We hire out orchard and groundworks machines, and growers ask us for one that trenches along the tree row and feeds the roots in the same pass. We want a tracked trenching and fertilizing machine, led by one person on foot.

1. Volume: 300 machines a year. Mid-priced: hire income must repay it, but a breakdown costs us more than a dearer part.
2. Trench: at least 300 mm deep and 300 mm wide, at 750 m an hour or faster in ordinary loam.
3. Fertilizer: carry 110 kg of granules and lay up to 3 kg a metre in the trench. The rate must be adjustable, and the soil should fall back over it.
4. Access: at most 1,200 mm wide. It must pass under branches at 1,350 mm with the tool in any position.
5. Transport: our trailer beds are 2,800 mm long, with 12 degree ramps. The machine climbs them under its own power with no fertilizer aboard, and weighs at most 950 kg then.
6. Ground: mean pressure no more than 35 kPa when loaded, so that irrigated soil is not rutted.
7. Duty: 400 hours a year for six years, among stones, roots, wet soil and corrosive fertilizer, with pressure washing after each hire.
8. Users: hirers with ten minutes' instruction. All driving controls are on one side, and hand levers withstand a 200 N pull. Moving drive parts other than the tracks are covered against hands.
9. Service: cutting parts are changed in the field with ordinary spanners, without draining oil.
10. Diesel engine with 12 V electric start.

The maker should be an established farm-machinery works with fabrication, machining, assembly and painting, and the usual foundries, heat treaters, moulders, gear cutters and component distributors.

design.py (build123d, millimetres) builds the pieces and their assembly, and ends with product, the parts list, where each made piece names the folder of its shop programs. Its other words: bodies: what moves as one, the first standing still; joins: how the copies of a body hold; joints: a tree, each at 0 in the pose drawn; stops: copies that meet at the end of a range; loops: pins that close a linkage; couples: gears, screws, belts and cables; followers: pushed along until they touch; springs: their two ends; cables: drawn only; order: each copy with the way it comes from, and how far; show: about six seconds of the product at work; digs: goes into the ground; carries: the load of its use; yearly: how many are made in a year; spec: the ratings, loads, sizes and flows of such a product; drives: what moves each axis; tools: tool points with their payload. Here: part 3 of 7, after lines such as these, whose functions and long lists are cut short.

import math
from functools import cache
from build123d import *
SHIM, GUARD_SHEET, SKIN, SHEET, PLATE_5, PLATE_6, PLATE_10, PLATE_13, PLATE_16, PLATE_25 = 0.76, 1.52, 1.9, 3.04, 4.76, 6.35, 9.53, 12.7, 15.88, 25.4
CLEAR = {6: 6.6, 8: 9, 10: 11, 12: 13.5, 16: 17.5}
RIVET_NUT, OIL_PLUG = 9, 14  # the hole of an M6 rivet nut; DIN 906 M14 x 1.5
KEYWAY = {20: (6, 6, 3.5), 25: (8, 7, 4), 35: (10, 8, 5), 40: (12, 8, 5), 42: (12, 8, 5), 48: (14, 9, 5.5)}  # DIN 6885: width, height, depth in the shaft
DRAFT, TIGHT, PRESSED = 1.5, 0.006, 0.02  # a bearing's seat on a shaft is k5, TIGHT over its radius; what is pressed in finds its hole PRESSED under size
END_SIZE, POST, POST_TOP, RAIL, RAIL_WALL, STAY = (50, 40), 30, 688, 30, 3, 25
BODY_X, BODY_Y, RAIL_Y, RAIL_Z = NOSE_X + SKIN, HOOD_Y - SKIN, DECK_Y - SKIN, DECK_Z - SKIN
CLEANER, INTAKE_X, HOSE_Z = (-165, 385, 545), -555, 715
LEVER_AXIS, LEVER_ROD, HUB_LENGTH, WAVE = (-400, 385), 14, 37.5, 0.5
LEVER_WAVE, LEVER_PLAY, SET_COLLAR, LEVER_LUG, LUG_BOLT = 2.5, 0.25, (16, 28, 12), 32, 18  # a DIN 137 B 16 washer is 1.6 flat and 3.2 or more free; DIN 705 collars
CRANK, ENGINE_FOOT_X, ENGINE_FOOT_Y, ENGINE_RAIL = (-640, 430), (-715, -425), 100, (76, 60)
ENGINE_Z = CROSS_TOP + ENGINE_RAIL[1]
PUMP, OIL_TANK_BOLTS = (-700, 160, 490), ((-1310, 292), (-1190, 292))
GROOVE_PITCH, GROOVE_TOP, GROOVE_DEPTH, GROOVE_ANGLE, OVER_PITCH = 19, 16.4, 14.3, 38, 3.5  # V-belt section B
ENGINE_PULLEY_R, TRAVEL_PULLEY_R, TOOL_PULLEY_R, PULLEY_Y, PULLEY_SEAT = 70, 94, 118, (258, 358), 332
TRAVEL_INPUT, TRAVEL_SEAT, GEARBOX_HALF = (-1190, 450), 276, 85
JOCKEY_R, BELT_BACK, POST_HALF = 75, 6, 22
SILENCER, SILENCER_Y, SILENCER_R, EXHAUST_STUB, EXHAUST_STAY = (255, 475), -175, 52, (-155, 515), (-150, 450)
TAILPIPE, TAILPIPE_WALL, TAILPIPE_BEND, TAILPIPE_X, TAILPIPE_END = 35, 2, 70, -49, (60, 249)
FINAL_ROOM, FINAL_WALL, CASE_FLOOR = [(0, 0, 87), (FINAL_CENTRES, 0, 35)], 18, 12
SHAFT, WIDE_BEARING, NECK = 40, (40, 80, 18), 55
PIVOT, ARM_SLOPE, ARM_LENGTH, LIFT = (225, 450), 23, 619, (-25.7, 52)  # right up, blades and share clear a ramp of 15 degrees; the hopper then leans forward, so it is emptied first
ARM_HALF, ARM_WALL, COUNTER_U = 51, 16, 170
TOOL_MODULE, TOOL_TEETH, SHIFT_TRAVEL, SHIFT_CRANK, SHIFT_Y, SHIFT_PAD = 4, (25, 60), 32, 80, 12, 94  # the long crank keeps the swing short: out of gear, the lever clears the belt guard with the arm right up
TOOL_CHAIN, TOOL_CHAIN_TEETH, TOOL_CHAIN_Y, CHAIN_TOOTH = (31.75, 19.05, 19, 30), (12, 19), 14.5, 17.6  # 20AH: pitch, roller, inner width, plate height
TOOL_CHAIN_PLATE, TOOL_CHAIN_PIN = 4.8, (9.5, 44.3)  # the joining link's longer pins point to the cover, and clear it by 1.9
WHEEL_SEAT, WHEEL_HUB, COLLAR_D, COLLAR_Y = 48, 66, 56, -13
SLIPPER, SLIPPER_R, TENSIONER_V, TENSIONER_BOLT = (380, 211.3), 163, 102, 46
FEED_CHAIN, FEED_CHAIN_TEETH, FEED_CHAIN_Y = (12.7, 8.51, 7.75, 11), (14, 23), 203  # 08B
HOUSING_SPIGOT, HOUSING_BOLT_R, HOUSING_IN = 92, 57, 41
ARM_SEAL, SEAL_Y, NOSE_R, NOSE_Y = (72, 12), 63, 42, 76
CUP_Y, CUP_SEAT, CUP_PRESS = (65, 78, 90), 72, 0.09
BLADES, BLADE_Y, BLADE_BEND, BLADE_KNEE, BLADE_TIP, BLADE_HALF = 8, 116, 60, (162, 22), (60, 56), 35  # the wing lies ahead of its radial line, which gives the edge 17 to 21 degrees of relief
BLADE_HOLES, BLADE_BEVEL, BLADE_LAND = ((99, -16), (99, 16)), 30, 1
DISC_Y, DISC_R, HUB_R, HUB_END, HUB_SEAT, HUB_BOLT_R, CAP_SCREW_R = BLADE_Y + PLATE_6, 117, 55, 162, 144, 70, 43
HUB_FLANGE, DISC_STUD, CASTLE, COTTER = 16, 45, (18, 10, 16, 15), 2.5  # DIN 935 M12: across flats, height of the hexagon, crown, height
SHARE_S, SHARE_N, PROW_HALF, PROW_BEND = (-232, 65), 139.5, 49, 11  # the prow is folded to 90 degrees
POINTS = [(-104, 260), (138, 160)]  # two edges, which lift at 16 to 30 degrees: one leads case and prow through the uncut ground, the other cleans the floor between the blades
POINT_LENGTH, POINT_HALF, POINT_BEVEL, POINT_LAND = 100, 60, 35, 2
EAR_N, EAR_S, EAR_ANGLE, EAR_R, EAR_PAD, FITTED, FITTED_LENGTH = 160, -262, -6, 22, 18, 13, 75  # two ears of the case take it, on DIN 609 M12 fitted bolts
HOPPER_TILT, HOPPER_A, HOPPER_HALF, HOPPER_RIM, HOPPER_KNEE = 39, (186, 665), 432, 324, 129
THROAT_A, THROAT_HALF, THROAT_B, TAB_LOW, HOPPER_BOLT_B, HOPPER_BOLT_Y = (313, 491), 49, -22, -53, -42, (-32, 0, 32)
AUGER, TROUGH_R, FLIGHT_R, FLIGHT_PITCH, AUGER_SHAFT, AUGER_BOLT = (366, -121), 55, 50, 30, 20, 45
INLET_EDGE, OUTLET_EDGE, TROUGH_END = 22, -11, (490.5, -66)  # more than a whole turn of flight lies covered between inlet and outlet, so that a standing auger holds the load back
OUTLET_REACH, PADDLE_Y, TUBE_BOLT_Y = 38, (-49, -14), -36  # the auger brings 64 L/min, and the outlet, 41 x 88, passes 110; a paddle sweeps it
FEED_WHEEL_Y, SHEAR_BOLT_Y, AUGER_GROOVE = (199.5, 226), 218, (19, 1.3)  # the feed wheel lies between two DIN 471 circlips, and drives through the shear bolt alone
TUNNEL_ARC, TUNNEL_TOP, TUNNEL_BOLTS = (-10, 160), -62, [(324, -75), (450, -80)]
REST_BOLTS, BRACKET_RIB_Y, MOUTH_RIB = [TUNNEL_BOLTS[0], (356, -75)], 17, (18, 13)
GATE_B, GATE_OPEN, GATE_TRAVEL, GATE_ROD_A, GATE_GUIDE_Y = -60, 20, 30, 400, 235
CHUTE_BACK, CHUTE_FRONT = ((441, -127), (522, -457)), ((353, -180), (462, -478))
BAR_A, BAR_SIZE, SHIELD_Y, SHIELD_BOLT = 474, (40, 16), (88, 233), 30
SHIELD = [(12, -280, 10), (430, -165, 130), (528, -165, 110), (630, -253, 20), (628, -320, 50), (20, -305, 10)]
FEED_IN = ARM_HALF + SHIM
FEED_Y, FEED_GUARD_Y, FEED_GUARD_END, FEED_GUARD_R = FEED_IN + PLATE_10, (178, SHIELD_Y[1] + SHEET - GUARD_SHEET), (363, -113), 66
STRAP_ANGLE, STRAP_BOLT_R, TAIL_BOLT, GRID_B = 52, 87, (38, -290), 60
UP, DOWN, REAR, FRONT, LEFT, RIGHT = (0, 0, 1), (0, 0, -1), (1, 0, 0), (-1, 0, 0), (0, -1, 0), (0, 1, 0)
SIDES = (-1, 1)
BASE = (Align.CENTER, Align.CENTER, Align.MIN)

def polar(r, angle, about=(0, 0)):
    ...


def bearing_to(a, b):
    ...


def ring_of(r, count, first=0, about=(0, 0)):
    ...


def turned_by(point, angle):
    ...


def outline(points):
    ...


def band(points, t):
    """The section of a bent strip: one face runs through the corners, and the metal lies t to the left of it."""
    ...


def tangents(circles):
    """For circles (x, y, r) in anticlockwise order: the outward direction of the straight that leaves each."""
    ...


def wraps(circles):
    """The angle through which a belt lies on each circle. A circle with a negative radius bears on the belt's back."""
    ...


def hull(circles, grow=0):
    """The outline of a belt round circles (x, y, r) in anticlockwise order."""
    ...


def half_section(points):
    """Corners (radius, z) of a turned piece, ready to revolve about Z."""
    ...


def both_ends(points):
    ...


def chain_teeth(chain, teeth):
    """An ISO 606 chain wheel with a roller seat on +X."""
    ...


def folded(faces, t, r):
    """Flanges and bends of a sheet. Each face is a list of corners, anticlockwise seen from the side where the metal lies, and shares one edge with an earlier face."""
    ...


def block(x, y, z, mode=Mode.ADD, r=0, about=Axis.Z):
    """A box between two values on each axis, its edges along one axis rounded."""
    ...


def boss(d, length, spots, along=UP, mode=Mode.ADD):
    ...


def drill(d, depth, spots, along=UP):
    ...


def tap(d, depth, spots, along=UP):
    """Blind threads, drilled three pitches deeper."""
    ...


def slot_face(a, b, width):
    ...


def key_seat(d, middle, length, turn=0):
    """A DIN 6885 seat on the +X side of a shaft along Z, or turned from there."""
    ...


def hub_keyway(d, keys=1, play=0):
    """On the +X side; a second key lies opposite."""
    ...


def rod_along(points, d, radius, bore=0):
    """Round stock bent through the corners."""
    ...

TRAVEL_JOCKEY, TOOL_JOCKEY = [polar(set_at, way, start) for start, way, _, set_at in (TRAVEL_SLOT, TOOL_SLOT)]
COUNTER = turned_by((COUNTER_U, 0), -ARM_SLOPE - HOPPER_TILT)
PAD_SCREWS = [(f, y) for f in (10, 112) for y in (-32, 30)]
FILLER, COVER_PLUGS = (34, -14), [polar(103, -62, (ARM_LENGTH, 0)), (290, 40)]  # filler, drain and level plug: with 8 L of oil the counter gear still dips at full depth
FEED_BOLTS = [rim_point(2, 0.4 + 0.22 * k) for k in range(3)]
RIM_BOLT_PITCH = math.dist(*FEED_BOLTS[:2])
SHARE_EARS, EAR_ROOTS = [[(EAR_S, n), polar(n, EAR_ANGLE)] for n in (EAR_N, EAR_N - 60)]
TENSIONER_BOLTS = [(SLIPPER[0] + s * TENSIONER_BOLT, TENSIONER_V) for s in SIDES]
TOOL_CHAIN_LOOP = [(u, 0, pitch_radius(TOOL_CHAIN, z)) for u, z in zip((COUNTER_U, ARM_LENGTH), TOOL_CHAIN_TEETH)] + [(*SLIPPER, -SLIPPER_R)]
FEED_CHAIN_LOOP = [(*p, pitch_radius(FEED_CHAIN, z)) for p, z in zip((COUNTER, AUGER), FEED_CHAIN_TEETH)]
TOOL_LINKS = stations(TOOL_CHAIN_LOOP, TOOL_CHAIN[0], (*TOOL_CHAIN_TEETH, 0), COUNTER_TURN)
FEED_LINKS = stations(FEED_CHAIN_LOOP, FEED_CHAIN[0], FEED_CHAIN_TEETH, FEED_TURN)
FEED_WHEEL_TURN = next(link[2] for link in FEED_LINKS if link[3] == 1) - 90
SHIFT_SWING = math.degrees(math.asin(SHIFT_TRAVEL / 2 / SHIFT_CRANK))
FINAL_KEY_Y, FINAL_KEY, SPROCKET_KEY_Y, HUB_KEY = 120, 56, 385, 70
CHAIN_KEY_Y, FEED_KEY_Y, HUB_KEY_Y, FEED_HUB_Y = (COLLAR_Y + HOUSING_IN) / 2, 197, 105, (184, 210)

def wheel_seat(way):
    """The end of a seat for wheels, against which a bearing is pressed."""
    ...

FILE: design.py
@cache
def make_counter_shaft():  # gear and pinion share two keys, which bear 80 MPa
    r, start, end, small = SHAFT / 2 + TIGHT, -HOUSING_IN - WIDE_BEARING[2], FEED_HUB_Y[1] + 2, AUGER_SHAFT / 2
    with BuildPart() as shaft:
        tail = [(r, NOSE_Y + 2), (14, NOSE_Y + 12), (14, FEED_HUB_Y[0]), (small, FEED_HUB_Y[0]), (small, end - 1), (small - 1, end)]
        revolve(half_section([(0, start), (r - 1, start), (r, start + 1), *wheel_seat(-1), *wheel_seat(1), *tail, (0, end)]), Axis.Z)
        for turn in (0, 180):
            key_seat(WHEEL_SEAT, 0, 70, turn)
        key_seat(AUGER_SHAFT, FEED_KEY_Y + 1, 20)
    return shaft.part


@cache
def make_rotor_shaft():  # the chain wheel's two keys bear 100 MPa
    r, end = SHAFT / 2 + TIGHT, HUB_SEAT - 1
    with BuildPart() as shaft:
        collar = [(r, -HOUSING_IN), (COLLAR_D / 2, -HOUSING_IN), (COLLAR_D / 2, COLLAR_Y), (WHEEL_SEAT / 2 + TIGHT, COLLAR_Y)]
        revolve(half_section([(0, -end), (r - 1, -end), (r, 1 - end), *collar, *wheel_seat(1), (r, end - 1), (r - 1, end), (0, end)]), Axis.Z)
        for turn in (0, 180):
            key_seat(WHEEL_SEAT, CHAIN_KEY_Y, 50, turn)
        for s in SIDES:
            key_seat(SHAFT, s * HUB_KEY_Y, HUB_KEY)
            tap(12, 28, [(0, 0, s * end)], (0, 0, -s))
    return shaft.part


SPINDLE = (SHIFT_CRANK * math.cos(math.radians(SHIFT_SWING)), SHIFT_Y)
SHIFT_ARM_N, SHIFT_BUSH_N, QUADRANT_N = 58, (74, 111.7), 112
SHIFT_PATH = [(0, 0, SHIFT_ARM_N), (0, 0, 146), (16, -300, 190)]
DETENT_R, DETENT_ANGLE, DETENT_HOLE, DETENT_BALL = 30, -55, 3.5, 4.5
DETENTS = [polar(DETENT_R, DETENT_ANGLE + 2 * SHIFT_SWING * k) for k in range(2)]  # in gear and out of gear
QUADRANT = [(0, 0, 14), *[(*spot, 9) for spot in DETENTS]]
STOP_ASIDE = math.degrees(math.acos((QUADRANT[0][2] + 4.05) / DETENT_R))
SHIFT_STOPS = [polar(DETENT_R, angle, SPINDLE) for angle in (tangents(QUADRANT)[2] - STOP_ASIDE, tangents(QUADRANT)[0] + STOP_ASIDE - 2 * SHIFT_SWING)]
PLUNGER = polar(DETENT_R, DETENT_ANGLE, SPINDLE)


@cache
def make_shift_plate():
    with BuildPart() as plate:
        block((0, 122), (-44, 40), (0, PLATE_10), r=8)
        drill(CLEAR[6], PLATE_10, PAD_SCREWS)
        drill(22.2, PLATE_10, [SPINDLE])
        drill(8 - PRESSED, PLATE_10, SHIFT_STOPS)
        drill(8, PLATE_10, [PLUNGER])
        drill(OIL_PLUG, PLATE_10, [FILLER])
    return plate.part


@cache
def make_shift_bush():  # the case breathes through its clearance
    with BuildPart() as bush:
        (low, high), r = SHIFT_BUSH_N, LEVER_ROD / 2 + 0.05
        revolve(half_section([(r, low), (10.5, low), (11, low + 0.5), (11, high), (r, high)]), Axis.Z)
    return bush.part


@cache
def make_shift_quadrant():
    with BuildPart() as quadrant:
        extrude(hull(QUADRANT), PLATE_5)
        drill(LEVER_ROD + 0.2, PLATE_5, [(0, 0)])
        drill(DETENT_HOLE, PLATE_5, DETENTS)
    return quadrant.part


@cache
def make_shift_lever():
    with BuildPart() as lever:
        add(rod_along(SHIFT_PATH, LEVER_ROD, 24))
        drill(4, 20, [(0, -10, SHIFT_ARM_N + PLATE_16 / 2)], RIGHT)
    return lever.part


@cache
def make_shift_arm():
    finger = polar(SHIFT_CRANK, 180 + SHIFT_SWING)
    with BuildPart() as arm:
        extrude(hull([(0, 0, 15), (*finger, 10)]), PLATE_16)
        drill(LEVER_ROD, PLATE_16, [(0, 0)])
        drill(10 - PRESSED, PLATE_16, [finger])
        drill(4 - PRESSED, 40, [(0, -20, PLATE_16 / 2)], RIGHT)
    return arm.part


# ---------------------------------------------------------------- rotor


@cache
def make_rotor_hub():
    r, start, neck, seat = SHAFT / 2, HOUSING_IN + WIDE_BEARING[2], NECK / 2, CUP_SEAT / 2
    with BuildPart() as hub:
        outside = [(neck - 1, start), (neck, start + 2), (neck, CUP_Y[1]), (seat - 1, CUP_Y[1]), (seat, CUP_Y[1] + 1), (seat, CUP_Y[2]), (38, CUP_Y[2]), (38, DISC_Y - 24), (44, DISC_Y - HUB_FLANGE), (81, DISC_Y - HUB_FLANGE), (81, DISC_Y), (HUB_R, DISC_Y), (HUB_R, HUB_END - 1), (HUB_R - 1, HUB_END)]
        revolve(half_section([(r, start + 1), (r + 1, start), *outside, (31, HUB_END), (31, HUB_SEAT), (r, HUB_SEAT)]), Axis.Z)
        hub_keyway(SHAFT)
        drill(12, HUB_FLANGE, [(*p, DISC_Y) for p in ring_of(HUB_BOLT_R, 4, 45)], DOWN)
        tap(6, 12, [(*p, HUB_END) for p in ring_of(CAP_SCREW_R, 6)], DOWN)
    return hub.part


@cache
def make_dirt_cup():  # it turns with the hub, 1 clear round the housing's nose, and keeps soil and roots from the seal
    (lip, web, end), bore, r = CUP_Y, (CUP_SEAT - CUP_PRESS) / 2, NOSE_R + 1
    with BuildPart() as cup:
        revolve(half_section([(bore, web), (r, web), (r, lip + 0.5), (r + 0.5, lip), (r + 4, lip), (r + 4, end - 6), (r - 2, end), (bore + 0.5, end), (bore, end - 0.5)]), Axis.Z)
    return cup.part


@cache
def make_hub_cap():
    with BuildPart() as cap:
        Cylinder(HUB_R, PLATE_6, align=BASE)
        with PolarLocations(CAP_SCREW_R, 6):
            Hole(CLEAR[6] / 2)
    return cap.part


@cache
def make_cutter_disc():
    with BuildPart() as disc:
        Cylinder(DISC_R, PLATE_10, align=BASE)
        Hole(HUB_R + 0.25)
        drill(CLEAR[12], PLATE_10, ring_of(HUB_BOLT_R, 4, 45))
        drill(CLEAR[10], PLATE_10, [turned_by(p, 360 * k / BLADES) for k in range(BLADES) for p in BLADE_HOLES])
    return disc.part


def shank_frame(hand):
    """The rotor's axis and the blade's radial line, seen from the blade's wing."""
    return Rot(0, BLADE_BEND, 0) * Pos(-BLADE_KNEE[0], -hand * BLADE_KNEE[1], 0)


def cutting_edge(hand):
    return [(22, hand * BLADE_HALF), (BLADE_TIP[0], hand * BLADE_TIP[1])]


def blade_blank(hand):
    frame, w = shank_frame(hand), hand * BLADE_HALF
    radial = lambda x, y: tuple((frame * Pos(x, hand * y, 0)).position)
    knee = lambda y: tuple((Rot(0, BLADE_BEND, 0) * Pos(-22, y, 0)).position)
    wing = [(0, -w, 0), (26, -w, 0), (BLADE_TIP[0] + 1, hand * (BLADE_TIP[1] - 4), 0), *[(x, y, 0) for x, y in cutting_edge(hand)[::-1]], (0, w, 0)]
    shank = [(0, -w, 0), (0, w, 0), knee(w), radial(116, 31), radial(84, 31), radial(84, -31), radial(122, -33), knee(-w)]
    with BuildPart() as blank:
        add(folded([wing[::hand], shank[::hand]], PLATE_6, 4 * PLATE_6))
        drill(CLEAR[10], PLATE_6, [radial(*p) for p in BLADE_HOLES], Plane(frame).z_dir)
    return blank.part


def blade(hand):
    a, b = [Vector(*p, BLADE_LAND) for p in cutting_edge(hand)]
    along = (b - a).normalized()
    inward, run = Vector(along.Y, -along.X) * hand, (PLATE_6 - BLADE_LAND) / math.tan(math.radians(BLADE_BEVEL))
    with BuildPart() as part:
        add(blade_blank(hand))
        wedge = Face(Wire.make_polygon([a, a + inward * run + Vector(0, 0, PLATE_6 - BLADE_LAND), a + Vector(0, 0, PLATE_6 - BLADE_LAND)]))
        extrude(wedge, (b - a).length + 10, dir=along, mode=Mode.SUBTRACT)
    return part.part


@cache
def make_left_blade():
    return blade(1)


@cache
def make_right_blade():
    return blade(-1)


# ---------------------------------------------------------------- centre share

PROW_SECTION = [(-PROW_HALF, SHARE_N), (0, SHARE_N + PROW_HALF, PROW_BEND), (PROW_HALF, SHARE_N)]
PROW_APEX, PROW_ROUND = SHARE_N + PROW_HALF + PLATE_6 * math.sqrt(2), PROW_BEND + PLATE_6
NOTCH = PROW_APEX - POINTS[0][1]  # the corner of the notch by which a point sits on the prow, from its edge


@cache
def make_share_prow():  # it parts the lifted strip toward both discs, and takes the wear in place of the case
    with BuildPart() as prow:
        extrude(Plane.XY.offset(SHARE_S[0]) * band(PROW_SECTION, PLATE_6), SHARE_S[1] - SHARE_S[0])
    return prow.part


@cache
def make_share_shank():  # the backbone of the share, inside the prow and round the nose of the case
    (s, n), start, top, end = POINTS[1], EAR_S - EAR_R, SHARE_N + PROW_HALF - PLATE_16 / 2, EAR_ANGLE - 8
    seat = n + NOTCH - PROW_ROUND * math.sqrt(2) + math.sqrt(PROW_ROUND**2 - PLATE_16**2 / 4)
    jaws = [(s + 5, n - 35), (s + 0.3, n - 35), (s + 0.3, seat), (s - PLATE_10, seat), (s - PLATE_10, n - 20)]
    with BuildPart() as shank:
        extrude(outline([(start, SHARE_N, 12), (0, SHARE_N), (0, 0), (*polar(EAR_N + EAR_R, end), 18), (*polar(EAR_N + EAR_R - 2, 14), 60), *jaws, (SHARE_S[1], top), (start, top, 20)]), PLATE_16)
        drill(2 * SHARE_N, PLATE_16, [(0, 0)])
        drill(FITTED, PLATE_16, SHARE_EARS)
    return shank.part


def point_blank():
    with BuildPart() as blank:
        block((-POINT_HALF, POINT_HALF), (-POINT_LENGTH, 0), (0, PLATE_10))
        extrude(outline([(-PROW_HALF, NOTCH - PROW_HALF), (PROW_HALF, NOTCH - PROW_HALF), (0, NOTCH, PROW_ROUND)]), PLATE_10, mode=Mode.SUBTRACT)
    return blank.part


@cache
def make_share_point():
    run = (PLATE_10 - POINT_LAND) / math.tan(math.radians(POINT_BEVEL))
    with BuildPart() as share:
        add(point_blank())
        extrude(Plane.YZ * outline([(0, POINT_LAND), (0, PLATE_10), (-run, PLATE_10)]), POINT_HALF, both=True, mode=Mode.SUBTRACT)
    return share.part


# ---------------------------------------------------------------- feed box, shields and hopper


def level_point(u, v):
    return turned_by((u, v), -ARM_SLOPE - HOPPER_TILT)


def chute_a(b, line=CHUTE_BACK):
    (a0, b0), (a1, b1) = line
    return a0 + (a1 - a0) * (b - b0) / (b1 - b0)


@cache
def make_arm_shim():  # it fills the room that the feed box needs to slide over the case; as many are taken as go in
    with BuildPart() as shim:
        extrude(slot_face((-RIM_BOLT_PITCH, 0), (RIM_BOLT_PITCH, 0), ARM_WALL), SHIM)
        with GridLocations(RIM_BOLT_PITCH, 0, 3, 1):
            Hole(CLEAR[8] / 2)
    return shim.part


BAR_B = SHIELD[1][1]
REAR_WALL = [(THROAT_A[1] + SKIN, -27), (THROAT_A[1] + SKIN, -72, 4), (BAR_A + 2, BAR_B + BAR_SIZE[1])]


def feed_side(slotted):
    top, bolts = slope_b(FEED_IN), [level_point(*p) for p in FEED_BOLTS]  # the hopper rests on the top edge
    edge = [(THROAT_A[0] - 10, top), (THROAT_A[0] - 10, -75, 20), (212, -112, 12), (bolts[2][0] - 22, bolts[2][1] - 5, 30), (bolts[0][0] - 14, bolts[0][1] - 22, 10), (400, -372, 30)]
    edge += [(CHUTE_FRONT[1][0] - 6, CHUTE_FRONT[1][1] - 2), (CHUTE_BACK[1][0] + SHEET, CHUTE_BACK[1][1]), (BAR_A - BAR_SIZE[0] / 2, BAR_B), (BAR_A - BAR_SIZE[0] / 2, BAR_B + BAR_SIZE[1])]
    edge += [(BAR_A + 8, BAR_B + BAR_SIZE[1]), (THROAT_A[1] + 8, -72), (THROAT_A[1] + 8, top)]
    with BuildPart() as side:
        extrude(outline(edge), PLATE_10)
        drill(CLEAR[8], PLATE_10, bolts)
        drill(AUGER_SHAFT + 2, PLATE_10, [AUGER])
        drill(10, PLATE_10, [(AUGER[0] + s * AUGER_BOLT, AUGER[1]) for s in SIDES])
        if slotted:
            block((THROAT_A[0] - 0.8, THROAT_A[1] + 0.8), (GATE_B - 0.4, GATE_B + PLATE_6 + 0.4), (0, PLATE_10), Mode.SUBTRACT)
            drill(CLEAR[6], PLATE_10, TUNNEL_BOLTS)
            drill(6, PLATE_10, REST_BOLTS[1:])
        else:
            drill(8, PLATE_10, [polar(STRAP_BOLT_R, STRAP_ANGLE, FEED_GUARD_END)])
    return side.part


@cache
def make_left_feed_side():
    return feed_side(True)


@cache
def make_right_feed_side():
    return feed_side(False)


TROUGH_FRONT = AUGER[0] - TROUGH_R
TROUGH_SLOPE = bearing_to(AUGER, TROUGH_END) + math.degrees(math.asin(TROUGH_R / math.dist(AUGER, TROUGH_END)))


def trough_b(a):
    """The top of the trough's rear slope."""
    return TROUGH_END[1] + (a - TROUGH_END[0]) * math.tan(math.radians(TROUGH_SLOPE))


@cache
def make_trough():  # drawn as seen from the left
    front, r = TROUGH_FRONT, TROUGH_R
    with BuildPart() as trough:
        extrude(band([(front, -27), (front, trough_b(front), r), TROUGH_END], -SHEET), FEED_IN, both=True)
        drill(CLEAR[8], SHEET, [(front, HOPPER_BOLT_B, y) for y in HOPPER_BOLT_Y], FRONT)
        outlet = [AUGER, polar(2 * r, -100, AUGER), polar(OUTLET_REACH, TROUGH_SLOPE, polar(2 * r, TROUGH_SLOPE - 90, AUGER)), polar(OUTLET_REACH, TROUGH_SLOPE, AUGER)]
        extrude(Plane.XY.offset(-OUTLET_EDGE) * outline(outlet), FEED_IN, mode=Mode.SUBTRACT)
    return trough.part


TUNNEL_R, TUNNEL_Y = FLIGHT_R + 2, (PLATE_6 - FEED_IN, INLET_EDGE - PLATE_6)


@cache
def make_auger_tunnel():  # it roofs the flight from the inlet to the left side
    start, end = TUNNEL_ARC
    corner = polar(TUNNEL_R / math.cos(math.radians(end - start) / 2), (start + end) / 2)
    with BuildPart() as tunnel:
        section = band([polar(4, end + 90, polar(TUNNEL_R, end)), (*corner, TUNNEL_R), polar(5, start - 90, polar(TUNNEL_R, start))], SHEET)
        extrude(section, TUNNEL_Y[1] - TUNNEL_Y[0])
    return tunnel.part


@cache
def make_tunnel_end():  # one closes the throat beside the inlet, the other is bolted to the left side
    front, rear = TROUGH_FRONT + 0.5, TROUGH_END[0]
    (a, b), (_, low) = [polar(TUNNEL_R, angle, AUGER) for angle in TUNNEL_ARC]
    with BuildPart() as end:
        extrude(outline([(front, TUNNEL_TOP), (front, low), (AUGER[0], low), (a, b), (a, trough_b(a) + 0.7), (rear, TROUGH_END[1] + 0.7), (rear, TUNNEL_TOP)]), PLATE_6)
        drill(2 * TUNNEL_R, PLATE_6, [AUGER])
        drill(6, PLATE_6, TUNNEL_BOLTS)
    return end.part


@cache
def make_hopper_bracket():
    with BuildPart() as bracket:
        extrude(band([REAR_WALL[0], (*REAR_WALL[1][:2], 4), (REAR_WALL[2][0], REAR_WALL[2][1] + 0.7)], SHEET), FEED_IN, both=True)
        drill(CLEAR[8], SHEET, [(REAR_WALL[0][0], HOPPER_BOLT_B, y) for y in HOPPER_BOLT_Y], REAR)
    return bracket.part


@cache
def make_bracket_rib():
    (top_a, top_b, _), (low_a, foot) = REAR_WALL[1:]
    lean = (top_a - low_a) / (top_b - foot - 0.7)
    wall = lambda b: top_a + (b - top_b) * lean + SHEET * math.hypot(1, lean)
    with BuildPart() as rib:
        extrude(outline([(wall(foot), foot), (BAR_A + BAR_SIZE[0] / 2, foot), (wall(top_b - 4) + 6, top_b - 4), (wall(top_b - 4), top_b - 4)]), PLATE_5)
    return rib.part


@cache
def make_chute_back():
    with BuildPart() as wall:
        block((0, math.dist(*CHUTE_BACK)), (-FEED_IN, FEED_IN), (0, SHEET))
    return wall.part


@cache
def make_chute_front():
    with BuildPart() as wall:
        block((0, math.dist(*CHUTE_FRONT)), (-FEED_IN, FEED_IN), (0, SHEET))
    return wall.part


@cache
def make_chute_mouth():
    length, narrow, wide = 96, FEED_Y + 1, 88
    with BuildPart() as mouth:
        back = [(0, -narrow, 0), (length, -wide, 0), (length, wide, 0), (0, narrow, 0)]
        wing = lambda s: [(0, s * narrow, 0), (length, s * wide, 0), (length, s * wide, -36), (0, s * narrow, -20)]
        add(folded([back, wing(1), wing(-1)[::-1]], SHEET, SHEET))
    return mouth.part


@cache
def make_mouth_rib():
    with BuildPart() as rib:
        extrude(outline([(8, 0), (94, 0), (94, 5), (8, 12)]), SHEET)
    return rib.part


@cache
def make_shield_bar():
    with BuildPart() as bar:
        block((-BAR_SIZE[0] / 2, BAR_SIZE[0] / 2), (0, BAR_SIZE[1]), (-SHIELD_Y[1] + 25, SHIELD_Y[1] - 25))
        drill(CLEAR[10], BAR_SIZE[1], [(0, 0, y) for y in shield_bolts()], RIGHT)
    return bar.part


def shield_bolts():
    return [s * sum(SHIELD_Y) / 2 + t * SHIELD_BOLT for s in SIDES for t in SIDES]


@cache
def make_shield_rib():
    with BuildPart() as rib:
        block((-12.5, 12.5), (-12, 0), (-SHIELD_BOLT - 14, (SHIELD_Y[1] - SHIELD_Y[0]) / 2))
        drill(10, 12, [(0, 0, s * SHIELD_BOLT) for s in SIDES], LEFT)
    return rib.part


def shield_side(*more):
    with BuildPart() as side:
        extrude(outline(SHIELD), SHEET)
        drill(CLEAR[8], SHEET, [(120, -290), (325, -296), (540, -302), *more])
    return side.part


@cache
def make_left_shield_side():
    return shield_side()


@cache
def make_right_shield_side():
    return shield_side(TAIL_BOLT)


@cache
def make_shield_top():
    (a0, b0, _), (a1, b1, _), (a2, b2, _), (a3, b3, _) = SHIELD[:4]
    start, end = (a0 + (a1 - a0) / 3, b0 + (b1 - b0) / 3), (a3 - 5, b3 + 5 * (b2 - b3) / (a3 - a2))
    slope = bearing_to((a2, b2), (a3, b3))
    with BuildPart() as top:
        extrude(band([start, SHIELD[1], SHIELD[2], end], -SHEET), (SHIELD_Y[1] - SHIELD_Y[0]) / 2, both=True)
        drill(CLEAR[10], SHEET, [(BAR_A, BAR_B, s * SHIELD_BOLT) for s in SIDES], LEFT)
        drill(CLEAR[8], SHEET, [(*polar(-18, slope, end), s * 48) for s in SIDES], (*polar(1, slope - 90), 0))
    return top.part


FEED_GUARD_LOOP = [(*COUNTER, 52), (85, -200, 50), (*FEED_GUARD_END, FEED_GUARD_R), (245, -82, 50)]


@cache
def make_feed_guard():  # it covers the chain from outside and above, and is open toward the arm and the shield
    with BuildPart() as guard:
        extrude(hull(FEED_GUARD_LOOP), GUARD_SHEET)
    return guard.part


@cache
def make_feed_guard_rim():
    with BuildPart() as rim:
        extrude(hull(FEED_GUARD_LOOP) - hull(FEED_GUARD_LOOP, -GUARD_SHEET), FEED_GUARD_Y[1] - FEED_GUARD_Y[0])
        low = FEED_GUARD_LOOP[1][:2]
        below = [low, FEED_GUARD_END, polar(120, -15, FEED_GUARD_END), polar(120, -80, FEED_GUARD_END), polar(120, -110, low)]
        extrude(outline(below), FEED_GUARD_Y[1], mode=Mode.SUBTRACT)  # open toward the shield
    return rim.part


@cache
def make_feed_guard_strap():
    with BuildPart() as strap:
        extrude(Plane.XZ * band([(STRAP_BOLT_R + 11, 0), (FEED_GUARD_R, 0, 2 * PLATE_5), (FEED_GUARD_R, FEED_GUARD_Y[0] + 30 - FEED_Y)], -PLATE_5), 13, both=True)
        drill(CLEAR[8], PLATE_5, [(STRAP_BOLT_R, 0)])
    return strap.part


@cache
def make_feed_guard_tail():
    with BuildPart() as tail:
        extrude(slot_face(polar(32, -125, COUNTER), TAIL_BOLT, 22), PLATE_5)
        drill(CLEAR[8], PLATE_5, [TAIL_BOLT])
    return tail.part


@cache
def make_auger_tube():
    with BuildPart() as tube:
        revolve(half_section(both_ends([(AUGER_SHAFT / 2 + 0.1, FEED_IN - 1), (15, FEED_IN - 1)])), Axis.Z)
        drill(8, 40, [(-20, 0, TUBE_BOLT_Y)], REAR)
    return tube.part


@cache
def make_auger_paddle():
    with BuildPart() as paddle:
        block((15, FLIGHT_R), PADDLE_Y, (-SHEET / 2, SHEET / 2))
    return paddle.part


AUGER_GROOVES = [FEED_WHEEL_Y[0] - AUGER_GROOVE[1], FEED_WHEEL_Y[1]]


@cache
def make_auger_shaft():
    r, start, end, (d, width) = AUGER_SHAFT / 2, -FEED_Y - 37, FEED_WHEEL_Y[1] + 4, AUGER_GROOVE
    grooves = [corner for y in AUGER_GROOVES for corner in ((r, y), (d / 2, y), (d / 2, y + width), (r, y + width))]
    with BuildPart() as shaft:
        revolve(half_section([(0, start), (r - 1, start), (r, start + 1), *grooves, (r, end - 1), (r - 1, end), (0, end)]), Axis.Z)
        drill(8, 40, [(-20, 0, TUBE_BOLT_Y)], REAR)
        drill(6, 40, [(-20, 0, SHEAR_BOLT_Y)], REAR)
    return shaft.part


GATE_WIDTH, GATE_ROD = 142, 10
GATE_TIP = FEED_IN - GATE_OPEN
GATE_STOP = GATE_TRAVEL - (2 * FEED_IN - 5)  # from the gate's leading edge to its stop screw

GATE_ROD_B = GATE_B + PLATE_6 + GATE_ROD / 2
GATE_PATH = [(0, GATE_TIP - GATE_WIDTH + 22, 0), (0, -343, 0), (-14, -408, -20)]


@cache
def make_feed_gate():
    with BuildPart() as gate:
        block((THROAT_A[0] - 0.4, THROAT_A[1] + 0.4), (-GATE_WIDTH, 0), (0, PLATE_6), r=3)
        drill(6, PLATE_6, [(GATE_ROD_A, GATE_STOP)])
    return gate.part


@cache
def make_gate_rest():
    with BuildPart() as rest:
        block((THROAT_A[0] - 8, REST_BOLTS[1][0] + 16), (GATE_B - 27, GATE_B - 0.4), (0, PLATE_6), r=4)
        drill(CLEAR[6], PLATE_6, REST_BOLTS)
    return rest.part


@cache
def make_gate_rod():
    with BuildPart() as rod:
        add(rod_along(GATE_PATH, GATE_ROD, 20))
    return rod.part


def slope_b(y):
    """The underside of the hopper's side slope."""
    slope = (HOPPER_KNEE - THROAT_B) / (HOPPER_HALF - THROAT_HALF)
    return THROAT_B + (y - THROAT_HALF) * slope - SKIN * math.hypot(1, slope)


@cache
def make_gate_guide():
    half = GATE_ROD / 2 + 0.15
    with BuildPart() as guide:
        notch = [(-half, -22), (-half, half, 4.9), (half, half, 4.9), (half, -22)]
        extrude(outline([(-26, -22, 5), *notch, (26, -22, 5), (26, 22, 12), (12, 38, 6), (-12, 38, 6), (-26, 22, 12)]), PLATE_10)
        drill(10, PLATE_10, [(0, 23)])
        drill(6, 26, [(26, 0, PLATE_10 / 2)], FRONT)
    return guide.part


@cache
def make_gate_guide_arm():
    low, high = GATE_ROD_B + 16, GATE_ROD_B + 36
    with BuildPart() as arm:
        extrude(outline([(62, low, 5), (GATE_GUIDE_Y, low), (GATE_GUIDE_Y, high), (140, high, 30), (115, slope_b(115)), (62, slope_b(62))]), PLATE_5)
    return arm.part


def hopper_end(way):
    """The front (-1) or rear (1) wall, with its slope and the tab that is bolted in the feed box."""
    a, throat, w, n = HOPPER_A[way > 0], THROAT_A[way > 0], HOPPER_HALF, THROAT_HALF
    faces = [[(a, -w, HOPPER_KNEE), (a, w, HOPPER_KNEE), (a, w, HOPPER_RIM), (a, -w, HOPPER_RIM)]]
    faces.append([(throat, -n, THROAT_B), (throat, n, THROAT_B), (a, w, HOPPER_KNEE), (a, -w, HOPPER_KNEE)])
    faces.append([(throat, -n, TAB_LOW + 0.6), (throat, n, TAB_LOW + 0.6), (throat, n, THROAT_B), (throat, -n, THROAT_B)])
    with BuildPart() as wall:
        add(folded([face[::way] for face in faces], SKIN, SKIN))
        drill(CLEAR[8], SKIN, [(throat, y, HOPPER_BOLT_B) for y in HOPPER_BOLT_Y], (way, 0, 0))
    return wall.part


@cache
def make_hopper_front():
    return hopper_end(-1)


@cache
def make_hopper_rear():
    return hopper_end(1)


def hopper_side(way):
    y, n, (a0, a1), (t0, t1) = way * HOPPER_HALF, way * THROAT_HALF, HOPPER_A, THROAT_A
    faces = [[(a0, y, HOPPER_KNEE), (a0, y, HOPPER_RIM), (a1, y, HOPPER_RIM), (a1, y, HOPPER_KNEE)], [(a0, y, HOPPER_KNEE), (a1, y, HOPPER_KNEE), (t1, n, THROAT_B), (t0, n, THROAT_B)]]
    with BuildPart() as wall:
        add(folded([face[::way] for face in faces], SKIN, SKIN))
    return wall.part


@cache
def make_hopper_left():
    return hopper_side(-1)


@cache
def make_hopper_right():
    return hopper_side(1)


@cache
def make_hopper_grid():  # slots of 20, over 120 above the auger, keep hands and lumps out (ISO 13857)
    share = (GRID_B - THROAT_B) / (HOPPER_KNEE - THROAT_B)
    front, rear, half = [low + (high - low) * share for low, high in zip((*THROAT_A, THROAT_HALF), (*HOPPER_A, HOPPER_HALF))]
    with BuildPart() as grid:
        block((front, rear), (-half, half), (0, SHEET))
        with Locations(((front + rear) / 2, 0)), GridLocations(30, 124, 11, 4):
            Box(20, 112, SHEET, align=BASE, mode=Mode.SUBTRACT)
    return grid.part


# ---------------------------------------------------------------- standard parts

HEXAGON = {6: (10, 4, 5.2, 7), 8: (13, 5.3, 6.8, 9.2), 10: (16, 6.4, 8.4, 11.4), 12: (18, 7.5, 10.8, 14.4), 16: (24, 10, 14.8, 19.6)}  # across flats, head, nut, lock nut
FLANGE_HEAD = {8: (13, 8.1, 18, 1.2), 10: (15, 9.2, 22.3, 1.5), 12: (16, 11.5, 26.6, 1.8)}  # DIN 6921: across flats, height, flange, its rim
WASHER = {8: (8.4, 16, 1.6), 12: (13, 24, 2.5), 16: (17, 30, 3)}


def hexagon(flats, height):
    corner = flats / math.sqrt(3)
    with BuildPart() as part:
        extrude(outline(ring_of(corner, 6)), height)
        edge = corner - flats / 2
        revolve(half_section([(0, 0), (flats / 2, 0), (corner + 0.01, edge * 0.8), (corner + 0.01, height - edge * 0.8), (flats / 2, height), (0, height)]), Axis.Z, mode=Mode.INTERSECT)
    return part.part


def shank(d, length):
    return half_section([(0, -length), (d / 2 - 0.6, -length), (d / 2, 0.6 - length), (d / 2, 0), (0, 0)])


@cache
def make_bolt(d, length):
    with BuildPart() as bolt:
        add(hexagon(*HEXAGON[d][:2]))
        revolve(shank(d, length), Axis.Z)
    return bolt.part


@cache
def make_flange_bolt(d, length):
    flats, height, flange, rim = FLANGE_HEAD[d]
    with BuildPart() as bolt:
        add(hexagon(flats, height))
        revolve(half_section([(0, 0), (flange / 2, 0), (flange / 2, rim), (flats / 2 - 1, 2.2 * rim), (0, 2.2 * rim)]), Axis.Z)
        revolve(shank(d, length), Axis.Z)
    return bolt.part


@cache
def make_fitted_bolt():  # DIN 609 M12
    with BuildPart() as bolt:
        add(make_bolt(12, FITTED_LENGTH))
        boss(FITTED, FITTED_LENGTH - 20, [(0, 0, 0)], DOWN)
    return bolt.part


@cache
def make_pan_screw(d, length):
    with BuildPart() as screw:
        revolve(half_section([(0, 0), (d, 0), (d, 2), (0.6 * d, 4.6, 3), (0, 4.6)]), Axis.Z)
        revolve(shank(d, length), Axis.Z)
        block((-2.5, 2.5), (-0.5, 0.5), (2.6, 5), Mode.SUBTRACT)
        block((-0.5, 0.5), (-2.5, 2.5), (2.6, 5), Mode.SUBTRACT)
    return screw.part


@cache
def make_set_screw(d, length):
    with BuildPart() as screw:
        revolve(shank(d, length), Axis.Z)
        extrude(outline(ring_of(0.29 * d, 6)), -0.4 * d, mode=Mode.SUBTRACT)
    return screw.part


WING_SCREW = 25


@cache
def make_wing_screw():  # DIN 316 M6
    with BuildPart() as screw:
        revolve(shank(6, WING_SCREW), Axis.Z)
        revolve(half_section([(0, 0), (6, 0), (4.5, 7), (0, 7)]), Axis.Z)
        extrude(Plane.XZ * outline([(-5, 0.5), (5, 0.5), (17, 8, 4), (13, 18, 4), (3, 6.5), (-3, 6.5), (-13, 18, 4), (-17, 8, 4)]), 1.25, both=True)
    return screw.part


@cache
def make_stud(d, length):
    with BuildPart() as stud:
        revolve(shank(d, length), Axis.Z)
    return stud.part


@cache
def make_lock_nut(d):
    flats, _, height, collar = HEXAGON[d]
    with BuildPart() as nut:
        add(hexagon(flats, height))
        revolve(half_section([(0, height), (0.47 * flats, height), (0.4 * flats, collar), (0, collar)]), Axis.Z)
        Hole(d / 2)
    return nut.part


@cache
def make_plain_nut(d, flats, height):
    with BuildPart() as nut:
        add(hexagon(flats, height))
        Hole(d / 2)
    return nut.part


COTTER_AT = CASTLE[1] + COTTER / 2 + 0.5


@cache
def make_disc_stud():
    with BuildPart() as stud:
        add(make_bolt(12, DISC_STUD))
        drill(COTTER + 0.7, 20, [(0, -10, -HUB_FLANGE - PLATE_10 - COTTER_AT)], RIGHT)
    return stud.part


@cache
def make_castle_nut():
    flats, low, crown, height = CASTLE
    with BuildPart() as nut:
        add(hexagon(flats, low))
        Cylinder(crown / 2, height, align=BASE)
        Hole(6)
        with Locations(*[Pos(0, 0, low) * Rot(0, 0, 60 * k) for k in range(3)]):
            Box(COTTER + 1, flats, height, align=BASE, mode=Mode.SUBTRACT)
    return nut.part


@cache
def make_disc_clip():
    out = (CASTLE[2] + COTTER) / 2
    with BuildPart() as cotter:
        add(rod_along([(0, 15, 0), (0, -26, 0), (13, -26, 0), (5, -13, 0), (out, -5, 0), (out, 5, 0), (5, 12, 0), (8, 18, 0)], COTTER, 3))
    return cotter.part


@cache
def make_grease_nipple():
    with BuildPart() as nipple:
        add(hexagon(7, 3))
        revolve(half_section([(0, -5.5), (3, -5.5), (3, 3), (2.3, 5), (3.25, 7.5), (2, 10), (0, 10)]), Axis.Z)
    return nipple.part


@cache
def make_detent_plunger():
    with BuildPart() as plunger:
        revolve(shank(8, 16), Axis.Z)
        drill(DETENT_BALL + 0.1, 5, [(0, 0, 0)], DOWN)
    return plunger.part


@cache
def make_detent_ball():
    with BuildPart() as ball:
        Sphere(DETENT_BALL / 2)
    return ball.part


@cache
def make_ring(bore, outside, width):
    with BuildPart() as ring:
        Cylinder(outside / 2, width, align=BASE)
        if bore:
            Hole(bore / 2)
    return ring.part


@cache
def make_circlip(bore, outside, width):
    with BuildPart() as clip:
        add(make_ring(bore, outside, width))
        block((-2, 2), (0, outside), (0, width), Mode.SUBTRACT)
    return clip.part


@cache
def make_set_collar():
    with BuildPart() as collar:
        add(make_ring(*SET_COLLAR))
        drill(6, SET_COLLAR[1], [(0, 0, SET_COLLAR[2] / 2)], RIGHT)
    return collar.part


def make_washer(d):
    return make_ring(*WASHER[d])


def make_wave_washer(d, fitted=WAVE):
    return make_ring(*WASHER[d][:2], fitted)


def ball_track(bore, outside, width, play):
    r, ridge = (bore + 0.32 * (outside - bore)) / 2 + play, 0.15 * (outside - bore)
    return [(r, 0), (r, 0.3 * width - play), (r + ridge, 0.3 * width - play), (r + ridge, 0.7 * width + play), (r, 0.7 * width + play), (r, width)]


@cache
def make_inner_ring(bore, outside, width):
    with BuildPart() as ring:
        revolve(half_section([(bore / 2, 0), *ball_track(bore, outside, width, 0), (bore / 2, width)]), Axis.Z)
    return ring.part


@cache
def make_outer_ring(bore, outside, width):
    (r, _), *track, _ = ball_track(bore, outside, width, 0.06)
    land = outside / 2 - 0.16 * (outside - bore)  # inside it, cage and seals stand back from the faces
    with BuildPart() as ring:
        inside = [(land, 0), (land, 0.6), (r, 0.6), *track, (r, width - 0.6), (land, width - 0.6), (land, width)]
        revolve(half_section([(outside / 2, 0), *inside, (outside / 2, width)]), Axis.Z)
    return ring.part


@cache
def make_dowel(d, length):
    with BuildPart() as dowel:
        revolve(half_section([(0, 0), (0.4 * d, 0), (d / 2, 0.1 * d), (d / 2, length - 0.1 * d), (0.4 * d, length), (0, length)]), Axis.Z)
    return dowel.part


@cache
def make_key(d, length):
    """Lies in its seat on a shaft of diameter d along Z."""
    width, height, depth = KEYWAY[d]
    reach = (length - width) / 2
    with BuildPart() as key:
        extrude(Plane.YZ.offset(d / 2 - depth) * slot_face((0, -reach), (0, reach), width), height)
    return key.part


@cache
def make_knob(bore):
    with BuildPart() as knob:
        Sphere(16)
        drill(0.97 * bore, 20, [(0, 0, 0)], DOWN)
    return knob.part


@cache
def make_grip(bore, length):
    with BuildPart() as grip:
        revolve(half_section([(0.485 * bore, -length), (bore / 2 + 2, -length), (bore / 2 + 5.5, 4, 4), (0, 4), (0, 0), (0.485 * bore, 0)]), Axis.Z)
    return grip.part


@cache
def make_grommet():
    with BuildPart() as grommet:
        revolve(half_section([(3.5, -2.5), (6, -2.5), (7.3, 0), (5.95, 0), (5.95, SKIN), (7.3, SKIN), (6, SKIN + 2.5), (3.5, SKIN + 2.5)]), Axis.Z)
    return grommet.part


@cache
def make_cable_bush():
    r = CLEAR[8] / 2 + 0.04
    with BuildPart() as bush:
        revolve(half_section([(3, 0), (r - 0.5, 0), (r, 1), (r, RAIL), (6.5, RAIL), (6.5, RAIL + 1.5), (3, RAIL + 1.5)]), Axis.Z)
    return bush.part


def v_belt(wheels, ribs):
    """A banded B-section belt round pitch circles."""
    slope = math.tan(math.radians(GROOVE_ANGLE / 2))
    half = lambda r: GROOVE_TOP / 2 - (OVER_PITCH - r) * slope
    middles = [GROOVE_PITCH * (k - (ribs - 1) / 2) for k in range(ribs)]
    corners = [(r, z + s * half(r)) for z in middles for r, s in ((OVER_PITCH + 0.5, -1), (-7, -1), (-7, 1), (OVER_PITCH + 0.5, 1))]
    corners += [(BELT_BACK, corners[-1][1]), (BELT_BACK, corners[0][1])]
    leave, runs = tangents(wheels), []
    for k, ((x, z, r), sweep) in enumerate(zip(wheels, wraps(wheels))):
        section = lambda angle: Face(Wire.make_polygon([(*polar(r + out, angle, (x, z)), w) for out, w in corners]))
        following = wheels[(k + 1) % len(wheels)]
        runs.append(Solid.revolve(section(leave[k - 1]), abs(sweep), Axis((x, z, 0), UP if sweep > 0 else DOWN)))
        runs.append(Solid.extrude(section(leave[k]), Vector(polar(following[2], leave[k], following)) - Vector(polar(r, leave[k], (x, z)))))
    with BuildPart() as belt:
        add(runs)
    return belt.part


@cache
def make_travel_belt():
    return v_belt([(*CRANK, ENGINE_PULLEY_R), (*TRAVEL_JOCKEY, -JOCKEY_R - BELT_BACK), (*TRAVEL_INPUT, TRAVEL_PULLEY_R)], 2)


@cache
def make_tool_belt():
    return v_belt([(*CRANK, ENGINE_PULLEY_R), (*TOOL_JOCKEY, -JOCKEY_R - BELT_BACK), (*PIVOT, TOOL_PULLEY_R)], 3)


JOCKEY_FACE = {"Travel": (-BODY_Y - RAIL, 1), "Tool": (-BODY_Y - PLATE_13, -1)}  # the face that each jockey is bolted to, and the side to which it stands out
JOCKEY_SPAN, JOCKEY_DISH = {"Travel": (6.5, 50.5), "Tool": (6, 66)}, 8


def jockey_hub(name, bore, depth):
    start, end = JOCKEY_SPAN[name][0] + JOCKEY_DISH, JOCKEY_SPAN[name][1] - JOCKEY_DISH
    with BuildPart() as hub:
        revolve(half_section([(0, 0), (17, 0), (17, start - 1), (12, start - 1), (12, start + 6), (20, start + 6), (20, end - 6), (12, end - 6), (12, end), (0, end)]), Axis.Z)
        drill(bore, depth, [(0, 0, 0)])
    return hub.part


def jockey_pulley(name):
    start, end = JOCKEY_SPAN[name]
    middle, half = (start + end) / 2, (end - start) / 2
    nave = half - JOCKEY_DISH
    with BuildPart() as pulley:
        side = [(20.05, nave - 5.95), (12.05, nave - 5.95), (12.05, nave), (27, nave), (27, 3), (JOCKEY_R - 4, 3), (JOCKEY_R - 4, half), (JOCKEY_R, half)]
        revolve(Pos(0, 0, middle) * half_section(both_ends(side)), Axis.Z)
    return pulley.part


@cache
def make_travel_jockey_hub():
    return jockey_hub("Travel", 12, 24)


@cache
def make_travel_jockey():
    return jockey_pulley("Travel")


@cache
def make_tool_jockey_hub():
    return jockey_hub("Tool", 12.2, JOCKEY_SPAN["Tool"][1])


@cache
def make_tool_jockey():
    return jockey_pulley("Tool")


def roller_chain(size, loop, links, plate, pin=None):
    _, roller, inner, height = size
    with BuildPart() as chain:
        for z in (inner / 2, -inner / 2 - plate):
            extrude(Plane.XY.offset(z) * (hull(loop, 0.42 * height) - hull(loop, -0.42 * height)), plate)
        boss(roller, inner, [(x, y, -inner / 2) for x, y, _, _ in links])
        outer = [slot_face(a[:2], b[:2], 0.78 * height) for a, b in zip(links[::2], links[1::2])]
        add([Solid.extrude(face.moved(Pos(0, 0, s * (inner / 2 + plate))), (0, 0, s * plate)) for face in outer for s in SIDES])
        if pin:
            boss(*pin, [(x, y, -pin[1] / 2) for x, y, _, _ in links])
    return chain.part


@cache
def make_tool_chain():
    return roller_chain(TOOL_CHAIN, TOOL_CHAIN_LOOP, TOOL_LINKS, TOOL_CHAIN_PLATE, TOOL_CHAIN_PIN)


@cache
def make_chain_tensioner():  # drawn as seen from the left; its spring and ratchet, inside, keep the slipper on the slack run
    (u, v), floor, shoe = SLIPPER, ARM_HALF - CASE_FLOOR, SLIPPER_R - 0.42 * TOOL_CHAIN[3] - 0.1
    with BuildPart() as tensioner:
        boss(2 * shoe, 36, [(u, v, -TOOL_CHAIN_Y - 18)])
        block((u - 50, u + 50), (0, v - shoe + 18), (-ARM_HALF, ARM_HALF), Mode.INTERSECT)
        block((u - 30, u + 30), (v - shoe + 17, TENSIONER_V + 14), (-TOOL_CHAIN_Y - 16, floor), r=5)
        extrude(Plane.XY.offset(floor) * slot_face(*TENSIONER_BOLTS, 22), -8)
        drill(CLEAR[8], 8, [(*spot, floor) for spot in TENSIONER_BOLTS], DOWN)
    return tensioner.part


@cache
def make_feed_chain():
    return roller_chain(FEED_CHAIN, FEED_CHAIN_LOOP, FEED_LINKS, 1.6)


FEED_SCREW_Y, FEED_HUB_R = 189, 18


@cache
def make_feed_pinion():
    with BuildPart() as sprocket:
        extrude(Pos(0, 0, FEED_CHAIN_Y) * chain_teeth(FEED_CHAIN, FEED_CHAIN_TEETH[0]), 3.5, both=True)
        boss(2 * FEED_HUB_R, 10, [(0, 0, FEED_HUB_Y[0])])
        boss(28, FEED_HUB_Y[1] - FEED_HUB_Y[0], [(0, 0, FEED_HUB_Y[0])])
        drill(AUGER_SHAFT, 40, [(0, 0, FEED_HUB_Y[0])])
        hub_keyway(AUGER_SHAFT)
        drill(6, FEED_HUB_R, [(0, 0, FEED_SCREW_Y)], RIGHT)
    return sprocket.part


@cache
def make_feed_wheel():
    start, end = FEED_WHEEL_Y
    with BuildPart() as sprocket:
        extrude(Pos(0, 0, FEED_CHAIN_Y) * Rot(0, 0, -FEED_WHEEL_TURN) * chain_teeth(FEED_CHAIN, FEED_CHAIN_TEETH[1]), 3.5, both=True)
        boss(2 * FEED_HUB_R, end - start, [(0, 0, start)])
        drill(AUGER_SHAFT, end - start, [(0, 0, start)])
        drill(6, 2 * FEED_HUB_R, [(-FEED_HUB_R, 0, SHEAR_BOLT_Y)], REAR)
    return sprocket.part


@cache
def make_right_flight():
    """Two turns of a screw flight, 3 thick."""
    with BuildPart() as flight:
        for k in range(8):
            rims = [[(*polar(r, 90 * (k + j / 6)), FLIGHT_PITCH * (k + j / 6) / 4) for j in range(7)] for r in (15.03, FLIGHT_R)]
            face = Face.make_surface_from_curves(*[Edge.make_spline(rim, tangents=[(*polar(math.hypot(*rim[0][:2]), 90 * k + a + 90), FLIGHT_PITCH / math.tau) for a in (0, 90)]) for rim in rims])
            add(Solid.extrude(face, (0, 0, 3)))
    return flight.part


@cache
def make_auger_bearing():  # UCFL204
    with BuildPart() as housing:
        extrude(hull([(AUGER_BOLT, 0, 11.5), (0, 0, 30), (-AUGER_BOLT, 0, 11.5), (0, 0, 30)]), 11.5)
        boss(56, 25, [(0, 0, 0)])
        drill(29.2, 25, [(0, 0, 0)])
        drill(12, 12, [(s * AUGER_BOLT, 0, 0) for s in SIDES])
    return housing.part


@cache
def make_auger_bearing_insert():
    with BuildPart() as insert:
        add(make_ring(AUGER_SHAFT, 29, 33))
        drill(6, 20, [(0, 0, 28)], RIGHT)
    return insert.part


# ---------------------------------------------------------------- engine, gearbox and clutches

ENGINE_LOW = ENGINE_Z - CRANK[1]
ENGINE_FEET = [(x - CRANK[0], s * ENGINE_FOOT_Y, ENGINE_LOW) for x in ENGINE_FOOT_X for s in SIDES]
PUMP_BOLT, PUMP_PILOT, PUMP_SHAFT = 41.3, 50.8, 12.7  # SAE A-A flange
PUMP_STUDS = [(PUMP[0] - CRANK[0] + s * PUMP_BOLT, PUMP[1], PUMP[2] - CRANK[1]) for s in SIDES]
INLET_Y = 105
INLET_STUDS = [(CLEANER[0] - CRANK[0], INLET_Y, CLEANER[2] - CRANK[1] + s * 40) for s in SIDES]
EXHAUST_STUD = (EXHAUST_STAY[0] - CRANK[0], INLET_Y, EXHAUST_STAY[1] - CRANK[1])
PULLEY_KEY_Y, TRAVEL_KEY_Y = 295, 240


@cache
def make_engine():
    with BuildPart() as engine:
        block((-185, 250), (-132, 132), (ENGINE_LOW, 150), r=25, about=Axis.Y)
        block((250, 430), (-92, 92), (-60, 150), r=20, about=Axis.X)
        block((430, 512), (-INLET_Y, INLET_Y), (-55, 195), r=14, about=Axis.X)
        block((512, 568), (-70, 70), (-20, 120), r=22, about=Axis.X)
        for x in range(275, 420, 30):
            block((x, x + 8), (-100, 100), (-50, 140))
        boss(170, 40, [(0, -132, 0)], LEFT)
        extrude(Plane.XZ.offset(-132) * hull([(0, -5, 78), (150, 40, 70), (-60, 60, 75)]), -28)
        block((205, 245), (132, 165), (80, 140), r=8)  # injection pump
        boss(30, 50, [(245, 148, 110)], REAR)  # its stop solenoid
        boss(22, 45, [(470, 0, 195)])  # injector
        boss(80, 58, [(-185, 40, -20)], FRONT)  # oil filter
        for spots, way, d in ((ENGINE_FEET, UP, 12), (PUMP_STUDS, LEFT, 8), ([*INLET_STUDS, EXHAUST_STUD], LEFT, 8)):
            drill(d, 24, spots, way)
        for d, depth in ((PUMP_PILOT, 7), (PUMP_SHAFT, 28)):  # the pump's drive
            drill(d, depth, [(PUMP[0] - CRANK[0], PUMP[1], PUMP[2] - CRANK[1])], LEFT)
    return engine.part


@cache
def make_radiator():
    with BuildPart() as radiator:
        block((-105, 330), (-95, 150), (150, 265), r=15)
        for x in range(-80, 310, 20):
            block((x, x + 6), (-95, -88), (170, 245), Mode.SUBTRACT)
        boss(50, 14, [(95, 35, 265)])
        boss(72, 12, [(95, 35, 279)])
    return radiator.part


@cache
def make_radiator_cover():
    with BuildPart() as cover:
        block((-75, 5), (0, 140), (265, 286), r=6)
    return cover.part


@cache
def make_starter_motor():
    with BuildPart() as starter:
        boss(96, 185, [(-165, 10, 204)], LEFT)
        block((-160, -115), (-130, -20), (150, 200))
        boss(52, 100, [(-205, -60, 250)], LEFT)
        boss(10, 14, [(-205, -60, 250 + s * 13) for s in SIDES], RIGHT)
    return starter.part


@cache
def make_silencer():
    (front, rear), r, z = SILENCER, SILENCER_R, 105
    stub, bore = (rear, EXHAUST_STUB[0], EXHAUST_STUB[1] - CRANK[1]), TAILPIPE - 2 * TAILPIPE_WALL
    drum = Plane((front, SILENCER_Y, z), x_dir=(0, *polar(1, 105)), z_dir=REAR).location
    with BuildPart() as silencer:
        add(Solid.revolve(half_section([(0, 0), (r, 0, 6), (r, rear - front, 6), (0, rear - front)]), 360, Axis.Z).moved(drum))
        shield = [(r - 1, 20), (r + 9, 20), (r + 9, 0), (r + 10, 0), (r + 10, rear - front), (r + 9, rear - front), (r + 9, 24), (r - 1, 24)]  # on the side of the belt and the hoses
        add(Solid.revolve(half_section(shield), 200, Axis.Z).moved(drum))
        boss(42, -SILENCER_Y - INLET_Y - 30, [(rear - 32, -INLET_Y, z)], LEFT)
        boss(bore - 0.2, 40, [stub], REAR)
        drill(bore - 3.2, 40, [stub], REAR)
    return silencer.part


def tailpipe_path():
    """Behind the cylinder head, and out at the rear on the right, away from the operator."""
    (y, z), (x_end, y_end) = EXHAUST_STUB, TAILPIPE_END
    return [(CRANK[0] + SILENCER[1] + 5, y, z), (TAILPIPE_X, y, z), (TAILPIPE_X, y_end - x_end + TAILPIPE_X, z), (x_end, y_end, z)]


@cache
def make_tailpipe():
    with BuildPart() as pipe:
        add(rod_along(tailpipe_path(), TAILPIPE, TAILPIPE_BEND, TAILPIPE - 2 * TAILPIPE_WALL))
    return pipe.part


@cache
def make_tailpipe_stay():
    saddle = (TAILPIPE_X, EXHAUST_STUB[1])
    with BuildPart() as stay:
        extrude(hull([(*EXHAUST_STAY, 13), (*saddle, 15)]), PLATE_5)
        drill(TAILPIPE + 0.2, PLATE_5, [saddle])
        drill(CLEAR[8], PLATE_5, [EXHAUST_STAY])
    return stay.part


def shaft_end(d, start, end, key_at):
    """The keyed and tapped end of a bought unit's shaft, along Z."""
    boss(d, end - start, [(0, 0, start)])
    key_seat(d, key_at, 50)
    drill(12, 28, [(0, 0, end)], DOWN)
